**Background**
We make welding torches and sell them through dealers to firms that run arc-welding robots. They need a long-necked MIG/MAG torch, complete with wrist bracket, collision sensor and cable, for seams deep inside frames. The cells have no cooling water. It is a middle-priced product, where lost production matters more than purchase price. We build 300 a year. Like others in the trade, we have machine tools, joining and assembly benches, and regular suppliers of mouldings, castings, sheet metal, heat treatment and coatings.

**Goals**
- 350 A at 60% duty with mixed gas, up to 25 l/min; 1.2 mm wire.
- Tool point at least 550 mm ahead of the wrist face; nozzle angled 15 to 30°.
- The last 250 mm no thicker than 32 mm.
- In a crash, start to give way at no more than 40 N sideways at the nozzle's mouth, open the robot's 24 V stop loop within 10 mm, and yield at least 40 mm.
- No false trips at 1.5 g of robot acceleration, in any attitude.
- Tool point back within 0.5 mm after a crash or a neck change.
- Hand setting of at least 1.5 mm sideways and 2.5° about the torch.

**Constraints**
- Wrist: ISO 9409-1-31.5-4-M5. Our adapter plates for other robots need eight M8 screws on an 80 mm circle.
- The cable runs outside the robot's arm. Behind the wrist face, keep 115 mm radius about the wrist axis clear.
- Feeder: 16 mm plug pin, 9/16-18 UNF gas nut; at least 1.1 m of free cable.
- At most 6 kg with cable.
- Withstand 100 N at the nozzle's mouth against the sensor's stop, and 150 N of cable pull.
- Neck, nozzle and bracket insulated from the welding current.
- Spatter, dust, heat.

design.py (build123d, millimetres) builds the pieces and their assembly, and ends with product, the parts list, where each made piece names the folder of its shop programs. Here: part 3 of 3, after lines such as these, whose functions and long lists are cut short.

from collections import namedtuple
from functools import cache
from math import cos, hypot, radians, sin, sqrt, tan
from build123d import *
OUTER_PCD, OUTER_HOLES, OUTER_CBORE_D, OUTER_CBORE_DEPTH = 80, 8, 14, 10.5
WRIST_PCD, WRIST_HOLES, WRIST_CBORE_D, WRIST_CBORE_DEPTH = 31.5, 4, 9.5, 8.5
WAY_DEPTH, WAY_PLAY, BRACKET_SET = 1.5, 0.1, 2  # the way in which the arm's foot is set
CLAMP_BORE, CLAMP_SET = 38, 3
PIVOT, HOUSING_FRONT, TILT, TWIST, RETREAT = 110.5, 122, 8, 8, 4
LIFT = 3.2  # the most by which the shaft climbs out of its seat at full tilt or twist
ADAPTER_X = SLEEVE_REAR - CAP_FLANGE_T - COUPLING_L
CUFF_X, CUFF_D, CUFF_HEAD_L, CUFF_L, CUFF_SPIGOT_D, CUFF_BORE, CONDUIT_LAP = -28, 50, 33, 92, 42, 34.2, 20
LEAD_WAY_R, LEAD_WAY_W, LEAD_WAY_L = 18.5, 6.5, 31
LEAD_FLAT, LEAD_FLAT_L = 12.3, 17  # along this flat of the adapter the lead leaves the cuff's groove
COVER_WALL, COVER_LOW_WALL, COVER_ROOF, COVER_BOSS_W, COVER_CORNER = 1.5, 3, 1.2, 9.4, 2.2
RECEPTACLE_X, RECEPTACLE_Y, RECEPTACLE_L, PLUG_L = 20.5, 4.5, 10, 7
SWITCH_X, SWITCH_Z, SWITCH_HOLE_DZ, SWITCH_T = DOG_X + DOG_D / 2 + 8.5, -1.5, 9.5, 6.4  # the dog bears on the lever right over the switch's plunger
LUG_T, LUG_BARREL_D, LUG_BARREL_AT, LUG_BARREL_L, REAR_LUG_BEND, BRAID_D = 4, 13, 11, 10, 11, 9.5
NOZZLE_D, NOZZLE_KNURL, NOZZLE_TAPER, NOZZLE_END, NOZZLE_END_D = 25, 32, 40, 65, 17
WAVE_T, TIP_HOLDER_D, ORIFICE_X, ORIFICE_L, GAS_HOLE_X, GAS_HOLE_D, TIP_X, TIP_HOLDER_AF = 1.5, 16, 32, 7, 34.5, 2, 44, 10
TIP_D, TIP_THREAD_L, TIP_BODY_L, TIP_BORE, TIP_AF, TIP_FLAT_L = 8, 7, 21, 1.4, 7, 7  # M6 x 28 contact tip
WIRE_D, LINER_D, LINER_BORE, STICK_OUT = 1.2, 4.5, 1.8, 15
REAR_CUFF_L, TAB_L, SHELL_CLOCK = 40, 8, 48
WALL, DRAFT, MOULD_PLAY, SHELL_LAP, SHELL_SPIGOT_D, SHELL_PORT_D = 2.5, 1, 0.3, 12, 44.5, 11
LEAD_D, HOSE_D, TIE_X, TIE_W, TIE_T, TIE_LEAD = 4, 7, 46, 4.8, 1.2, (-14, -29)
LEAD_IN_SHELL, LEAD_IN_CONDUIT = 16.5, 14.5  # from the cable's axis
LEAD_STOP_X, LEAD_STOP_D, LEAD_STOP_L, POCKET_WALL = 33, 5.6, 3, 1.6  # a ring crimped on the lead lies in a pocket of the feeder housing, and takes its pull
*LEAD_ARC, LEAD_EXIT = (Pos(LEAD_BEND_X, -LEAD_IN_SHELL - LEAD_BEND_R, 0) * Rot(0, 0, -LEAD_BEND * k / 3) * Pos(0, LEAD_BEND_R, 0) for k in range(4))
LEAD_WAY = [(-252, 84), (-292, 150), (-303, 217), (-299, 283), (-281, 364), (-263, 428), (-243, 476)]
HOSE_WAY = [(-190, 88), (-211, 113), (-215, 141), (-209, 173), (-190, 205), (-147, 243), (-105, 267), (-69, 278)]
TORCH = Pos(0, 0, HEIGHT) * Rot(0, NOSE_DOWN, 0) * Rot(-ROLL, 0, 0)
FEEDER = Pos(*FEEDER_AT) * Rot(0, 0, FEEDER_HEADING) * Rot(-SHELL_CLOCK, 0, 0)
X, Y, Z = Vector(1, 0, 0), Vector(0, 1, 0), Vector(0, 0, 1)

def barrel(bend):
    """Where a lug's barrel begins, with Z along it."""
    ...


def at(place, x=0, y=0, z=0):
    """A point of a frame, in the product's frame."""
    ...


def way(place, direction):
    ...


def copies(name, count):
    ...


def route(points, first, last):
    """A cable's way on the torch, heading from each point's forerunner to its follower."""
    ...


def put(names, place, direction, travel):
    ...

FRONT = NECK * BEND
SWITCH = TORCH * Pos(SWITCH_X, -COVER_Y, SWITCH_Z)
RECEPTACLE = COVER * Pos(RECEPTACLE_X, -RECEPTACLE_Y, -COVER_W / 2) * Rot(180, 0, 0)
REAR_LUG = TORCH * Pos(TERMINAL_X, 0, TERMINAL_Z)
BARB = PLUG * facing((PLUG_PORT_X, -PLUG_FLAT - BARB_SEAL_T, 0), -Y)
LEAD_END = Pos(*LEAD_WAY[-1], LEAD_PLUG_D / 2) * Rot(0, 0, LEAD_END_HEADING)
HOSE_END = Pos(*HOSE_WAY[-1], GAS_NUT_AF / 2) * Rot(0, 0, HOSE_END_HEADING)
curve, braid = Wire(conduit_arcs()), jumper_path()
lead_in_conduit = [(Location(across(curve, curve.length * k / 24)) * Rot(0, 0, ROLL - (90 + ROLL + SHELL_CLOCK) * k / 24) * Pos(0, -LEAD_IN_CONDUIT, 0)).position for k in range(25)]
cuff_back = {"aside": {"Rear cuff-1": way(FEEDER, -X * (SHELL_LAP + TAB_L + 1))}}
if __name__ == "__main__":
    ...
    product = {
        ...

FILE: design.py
        # Welding current: from the power source at the feeder, 350 A at 32 V and 60% duty, through power plug, power cable (50 mm2), rear adapter, rear cap,
        #   housing, jumper braid (50 mm2), neck holder, inner tube (75 mm2), tip holder and contact tip into the wire; it returns through the work.
        # Stop loop: 24 V DC, 10 mA from the robot controller's collision input, through lead plug, sensor lead, M5 plug and socket to COM and NO of the switch.
        #   The dog holds the contact closed, so a collision or a broken lead stops the robot's drives. Cover and connector shells touch no live metal.
        "cables": [
            {"d": LEAD_D, "finish": "black rubber", "through": route([
                at(RECEPTACLE, -7, 0, RECEPTACLE_L + PLUG_L / 2), at(TORCH, 70, -23, -27), at(TORCH, 53, -15, -28), at(TORCH, TIE_X, *TIE_LEAD), at(TORCH, 33, -13, -33), at(TORCH, 2, -12, -33),
                at(TORCH, CUFF_X + 2, 0, -19.4), at(TORCH, ADAPTER_X + LEAD_FLAT_L, 0, -19.4), *[at(TORCH, x, 0, -LEAD_IN_CONDUIT) for x in (ADAPTER_X - 2, CUFF_X - LEAD_WAY_L, -80)], *lead_in_conduit,
                at(FEEDER, 5, -LEAD_IN_CONDUIT), *[at(FEEDER, x, -LEAD_IN_SHELL) for x in (REAR_CUFF_L - SHELL_LAP, LEAD_STOP_X)], *[at(FEEDER * place) for place in LEAD_ARC],
                *[at(FEEDER * LEAD_EXIT, x) for x in (0, 4, 18)], (-160, 62, 62), (-210, 68, 30), *[(x, y, LEAD_D / 2) for x, y in LEAD_WAY[:-1]], at(LEAD_END)], way(TORCH, -X), way(LEAD_END, X))},
            {"d": HOSE_D, "finish": "black rubber", "through": route([at(BARB, 0, 0, 5), at(BARB, 0, 0, 18), (-153, 68, 45), *[(x, y, HOSE_D / 2) for x, y in HOSE_WAY[:-1]], at(HOSE_END)], way(BARB, Z), way(HOSE_END, X))},
            {"d": BRAID_D, "finish": "copper", "through": [["torch" if k < 6 else "shaft", at(REAR_LUG, *(braid @ share)), way(REAR_LUG, braid % share)]
                                                           for k, share in enumerate((0, 0.06, 0.11, 0.16, 0.21, 0.3, 0.7, 0.79, 0.84, 0.89, 0.94, 1))]},
            {"d": 1, "finish": "red plastic", "through": route([at(SWITCH, 5.5, -SWITCH_T / 2, 8.1), at(SWITCH, 7.6, -2, 4.5), at(SWITCH, 7.4, -1.4, 0), at(SWITCH, 8, -2.6, -5), at(RECEPTACLE, 0, -0.8, -COVER_LOW_WALL - 0.5)], way(TORCH, X), way(TORCH, -Z))},
            {"d": 1, "finish": "blue plastic", "through": route([at(SWITCH, 5.5, -SWITCH_T / 2 - 0.7, -0.7), at(SWITCH, 7.6, -5, -5), at(RECEPTACLE, -0.6, 0.8, -COVER_LOW_WALL - 0.5)], way(TORCH, (0.5, -0.3, -0.8)), way(TORCH, -Z))},
        ],
        "order": [
            {"put": ["Sensor housing-1"]},
            put("Spring guide-1", TORCH, X, 55),
            put("Dog-1", TORCH, -Y, 20),
            put("Dog screw-1", TORCH, -Y, 25),
            put("Ball socket-1", TORCH, X, 30),
            {"group": "seat", "steps": [{"put": ["Seat cap-1"]}, put(copies("Seat ball", 3), TORCH, -X, 20), put(copies("Locating pin", 3), TORCH, -X, 20), put("Sensor shaft-1", TORCH, -X, 45)]},
            put("@seat", TORCH, X, 25),
            put("Clocking shim-1", TORCH, X, 15),
            put("Port seal-3", TORCH, X, 15),
            put("Insulating sleeve-1", TORCH, -X, 60),
            put("Spring-1", TORCH, -X, 115),
            {"group": "cap", "steps": [{"put": ["Rear cap-1"]}, put("Gas tube-1", TORCH, X, 30), put("Shim-1", TORCH, X, 105), put("Pivot seal-1", TORCH, X, 8), put("Spigot seal-1", TORCH, -X, 8)]},
            put("@cap", TORCH, -X, 130),
            put("Switch sheet-1", TORCH, -Y, 15),
            put(["Switch-1", "Switch lever-1"], TORCH, -Y, 15),
            put(copies("Switch screw", 2), TORCH, -Y, 20),
            {"group": "cover", "steps": [{"put": ["Switch cover-1"]}, put("Sensor socket-1", TORCH, -Z, 10), put(copies("Screw bush", 2), TORCH, -Y, 15)]},
            put("@cover", TORCH, -Y, 15),
            put(copies("Cover screw", 2), TORCH, -Y, 20),
            put("Bellows-1", TORCH, X, 45),
            put("Large hose clamp-1", TORCH, X, 50),
            put("Small hose clamp-1", TORCH, X, 15),
            put("Neck holder-1", TORCH, X, 25),
            {"group": "jumper", "steps": [{"put": ["Jumper sleeve-1"]},
                                          put("Rear lug-1", REAR_LUG * barrel(REAR_LUG_BEND), -Z, 12), put("Front lug-1", TORCH, Y, 12)]},
            put("@jumper", TORCH, Z, 30),
            put(["Rear washer-1", "Front washer-1"], TORCH, Z, 15),
            put(["Rear lock washer-1", "Front lock washer-1"], TORCH, Z, 15),
            put(["Rear terminal bolt-1", "Front terminal bolt-1"], TORCH, Z, 30),
            {"group": "neck", "steps": [
                {"put": ["Inner tube-1"]}, put("Neck spigot-1", TORCH, -X, 55),
                {"group": "jacket", "steps": [{"put": ["Outer tube-1"]}, put("Seat ring-1", FRONT, X, 15)]},
                # Sleeves and jacket are slid on while the tubes are still straight; the neck is then bent as one, which locks its layers
                *[{"put": [name], "in_place": "threaded"} for name in ("Root sleeve-1", "Neck sleeve-1")], {"put": ["@jacket"], "along": "Inner tube-1"},
                put("Collar-1", TORCH, -X, 50), put("Spigot seal-2", TORCH, -X, 12),
                put("Nozzle insulator-1", FRONT, X, 25), put("Wave washer-1", FRONT, X, 20), put("Tip holder-1", FRONT, X, 15),
                put("Gas orifice-1", FRONT, X, 15), put("Contact tip-1", FRONT, X, 10), put("Nozzle-1", FRONT, X, 55), {"put": ["Neck liner-1"], "in_place": "threaded"}]},
            put("@neck", TORCH, X, 70),
            put("Index screw-1", TORCH, Y, 15),
            put("Pinch screw-2", TORCH, Y, 30),
            {"group": "cable", "steps": [
                {"put": ["Power cable-1"]},
                put("Crimp ring-1", TORCH, X, 30), put("Strand ferrule-1", TORCH, X, 15), put("Cable connector-1", TORCH, X, 30), put("Port seal-1", TORCH, X, 15),
                put("Crimp ring-2", FEEDER, X, 30), put("Strand ferrule-2", FEEDER, X, 15), put("Cable connector-2", FEEDER, X, 30), put("Port seal-2", FEEDER, X, 15),
                put("Power plug-1", FEEDER, X, 15),  # tightened between two spanners while all flats are bare
                put("Rear cuff-1", FEEDER, X, 130), put("Barb washer-1", FEEDER, -Y, 10), put("Hose barb-1", FEEDER, -Y, 10), put("Hose ferrule-1", FEEDER, -Y, 15),
                {"group": "upper", "steps": [{"put": ["Upper shell-1"]}, put(copies("Insert", 4), FEEDER, -Z, 10), put("Lead stop-1", FEEDER, -Z, 10)]},
                {"group": "lower", "steps": [{"put": ["Lower shell-1"]}, put("Lap insert-1", FEEDER, -Z, 10)]},
                put("@upper", FEEDER, Z, 30) | cuff_back, put("@lower", FEEDER, -Z, 30) | cuff_back, put([*copies("Shell screw", 4), "Short screw-3"], FEEDER, -Z, 30),
                put("Lap screw-1", FEEDER, -Z, 12), {"put": ["Conduit-1"], "in_place": "threaded"},
                # The cuff goes over cable and sensor lead before the adapter; the corrugated conduit gives, so that it can be pushed back off the connector's flats
                put("Cuff-1", TORCH, X, 115), put("Rear adapter-1", TORCH, X, 25), put("Short screw-1", TORCH, -Y, 15), put("Short screw-2", TORCH, Y, 15),
                put(["Hose tail-1", "Gas nut-1"], HOSE_END, X, 10), put("Lead plug-1", LEAD_END, X, 10)]},
            put("@cable", TORCH, -X, 30),
            put("Pinch screw-1", TORCH, -Y, 30),
            put("Liner seal-1", FEEDER, X, 30),
            {"put": ["Main liner-1"], "in_place": "threaded"},
            put("Liner screw-1", FEEDER, -Y, 10),
            {"group": "inlet", "steps": [{"put": ["Guide adapter-1"]}, put("Outlet guide-1", FEEDER, X, 15)]},
            put("@inlet", FEEDER, X, 12),
            put("Sensor plug-1", TORCH, -Z, 8),
            {"put": ["Cable tie-1"], "in_place": "tied"},
            {"group": "bracket", "steps": [{"put": ["Arm-1"]}, put(copies("Saddle dowel", 2), TORCH, -Y, 15), put("Saddle-1", TORCH, -Y, 10), put(copies("Saddle screw", 4), TORCH, Y, 35),
                                           put("Flange disc-1", TORCH, -X, 10), put(copies("Foot screw", 4), TORCH, X, 45)]},
            put("@bracket", TORCH, Y, 30),
            put("Clamp cap-1", TORCH, -Y, 30),
            put(copies("Clamp screw", 4), TORCH, -Y, 40),
            put("Welding wire-1", FRONT, X, 70),
        ],
        "show": [
            {"move": {"wire feed": STICK_OUT}, "seconds": 0.8},
            *[{"move": {move: angle * share, "retreat": LIFT * share}, "seconds": 0.45} for move, angle in (("sensor.tilt", TILT), ("sensor.lean", TILT), ("sensor.turn", TWIST)) for share in (1, 0)],
            {"move": {"retreat": RETREAT}, "seconds": 0.3}, {"move": {"retreat": 0}, "seconds": 0.3},
            {"move": {"wire feed": 0, "index screw": 720}, "seconds": 0.4},
            {"move": {"neck setting": 180, "clamp setting": CLAMP_SET, "bracket setting": -BRACKET_SET}, "seconds": 1},
            {"move": {"neck setting": 0, "clamp setting": 0, "bracket setting": 0}, "seconds": 0.9},
            {"move": {"index screw": 0}, "seconds": 0.2},
        ],
        "stands": False, "mounted": ["Flange disc-1"], "part_of": "arc welding robot",
        "tools": [{"on": "Contact tip-1", "at": at(FRONT, TIP_X + TIP_BODY_L + STICK_OUT), "payload_kg": 0}],
        "spec": {
            "grams": 4500,
            "flows": [{"of": "argon and CO2 shielding gas", "bar": 0.5, "in": at(BARB, 0, 0, 14), "out": at(FRONT, NOZZLE_END - 2, 5.5), "bore": 1}],
            "loads": [{"on": "Nozzle-1", "newtons": 100, "way": way(TORCH, Z), "at": at(FRONT, NOZZLE_END)}, {"on": "Cuff-1", "newtons": 150, "way": way(TORCH, -X)}],  # a hand against the sensor's stop, and the cable's pull
            "mates": [["Flange disc-1", f"PCD {pcd}"] for pcd in (WRIST_PCD, OUTER_PCD)],
        },
    }
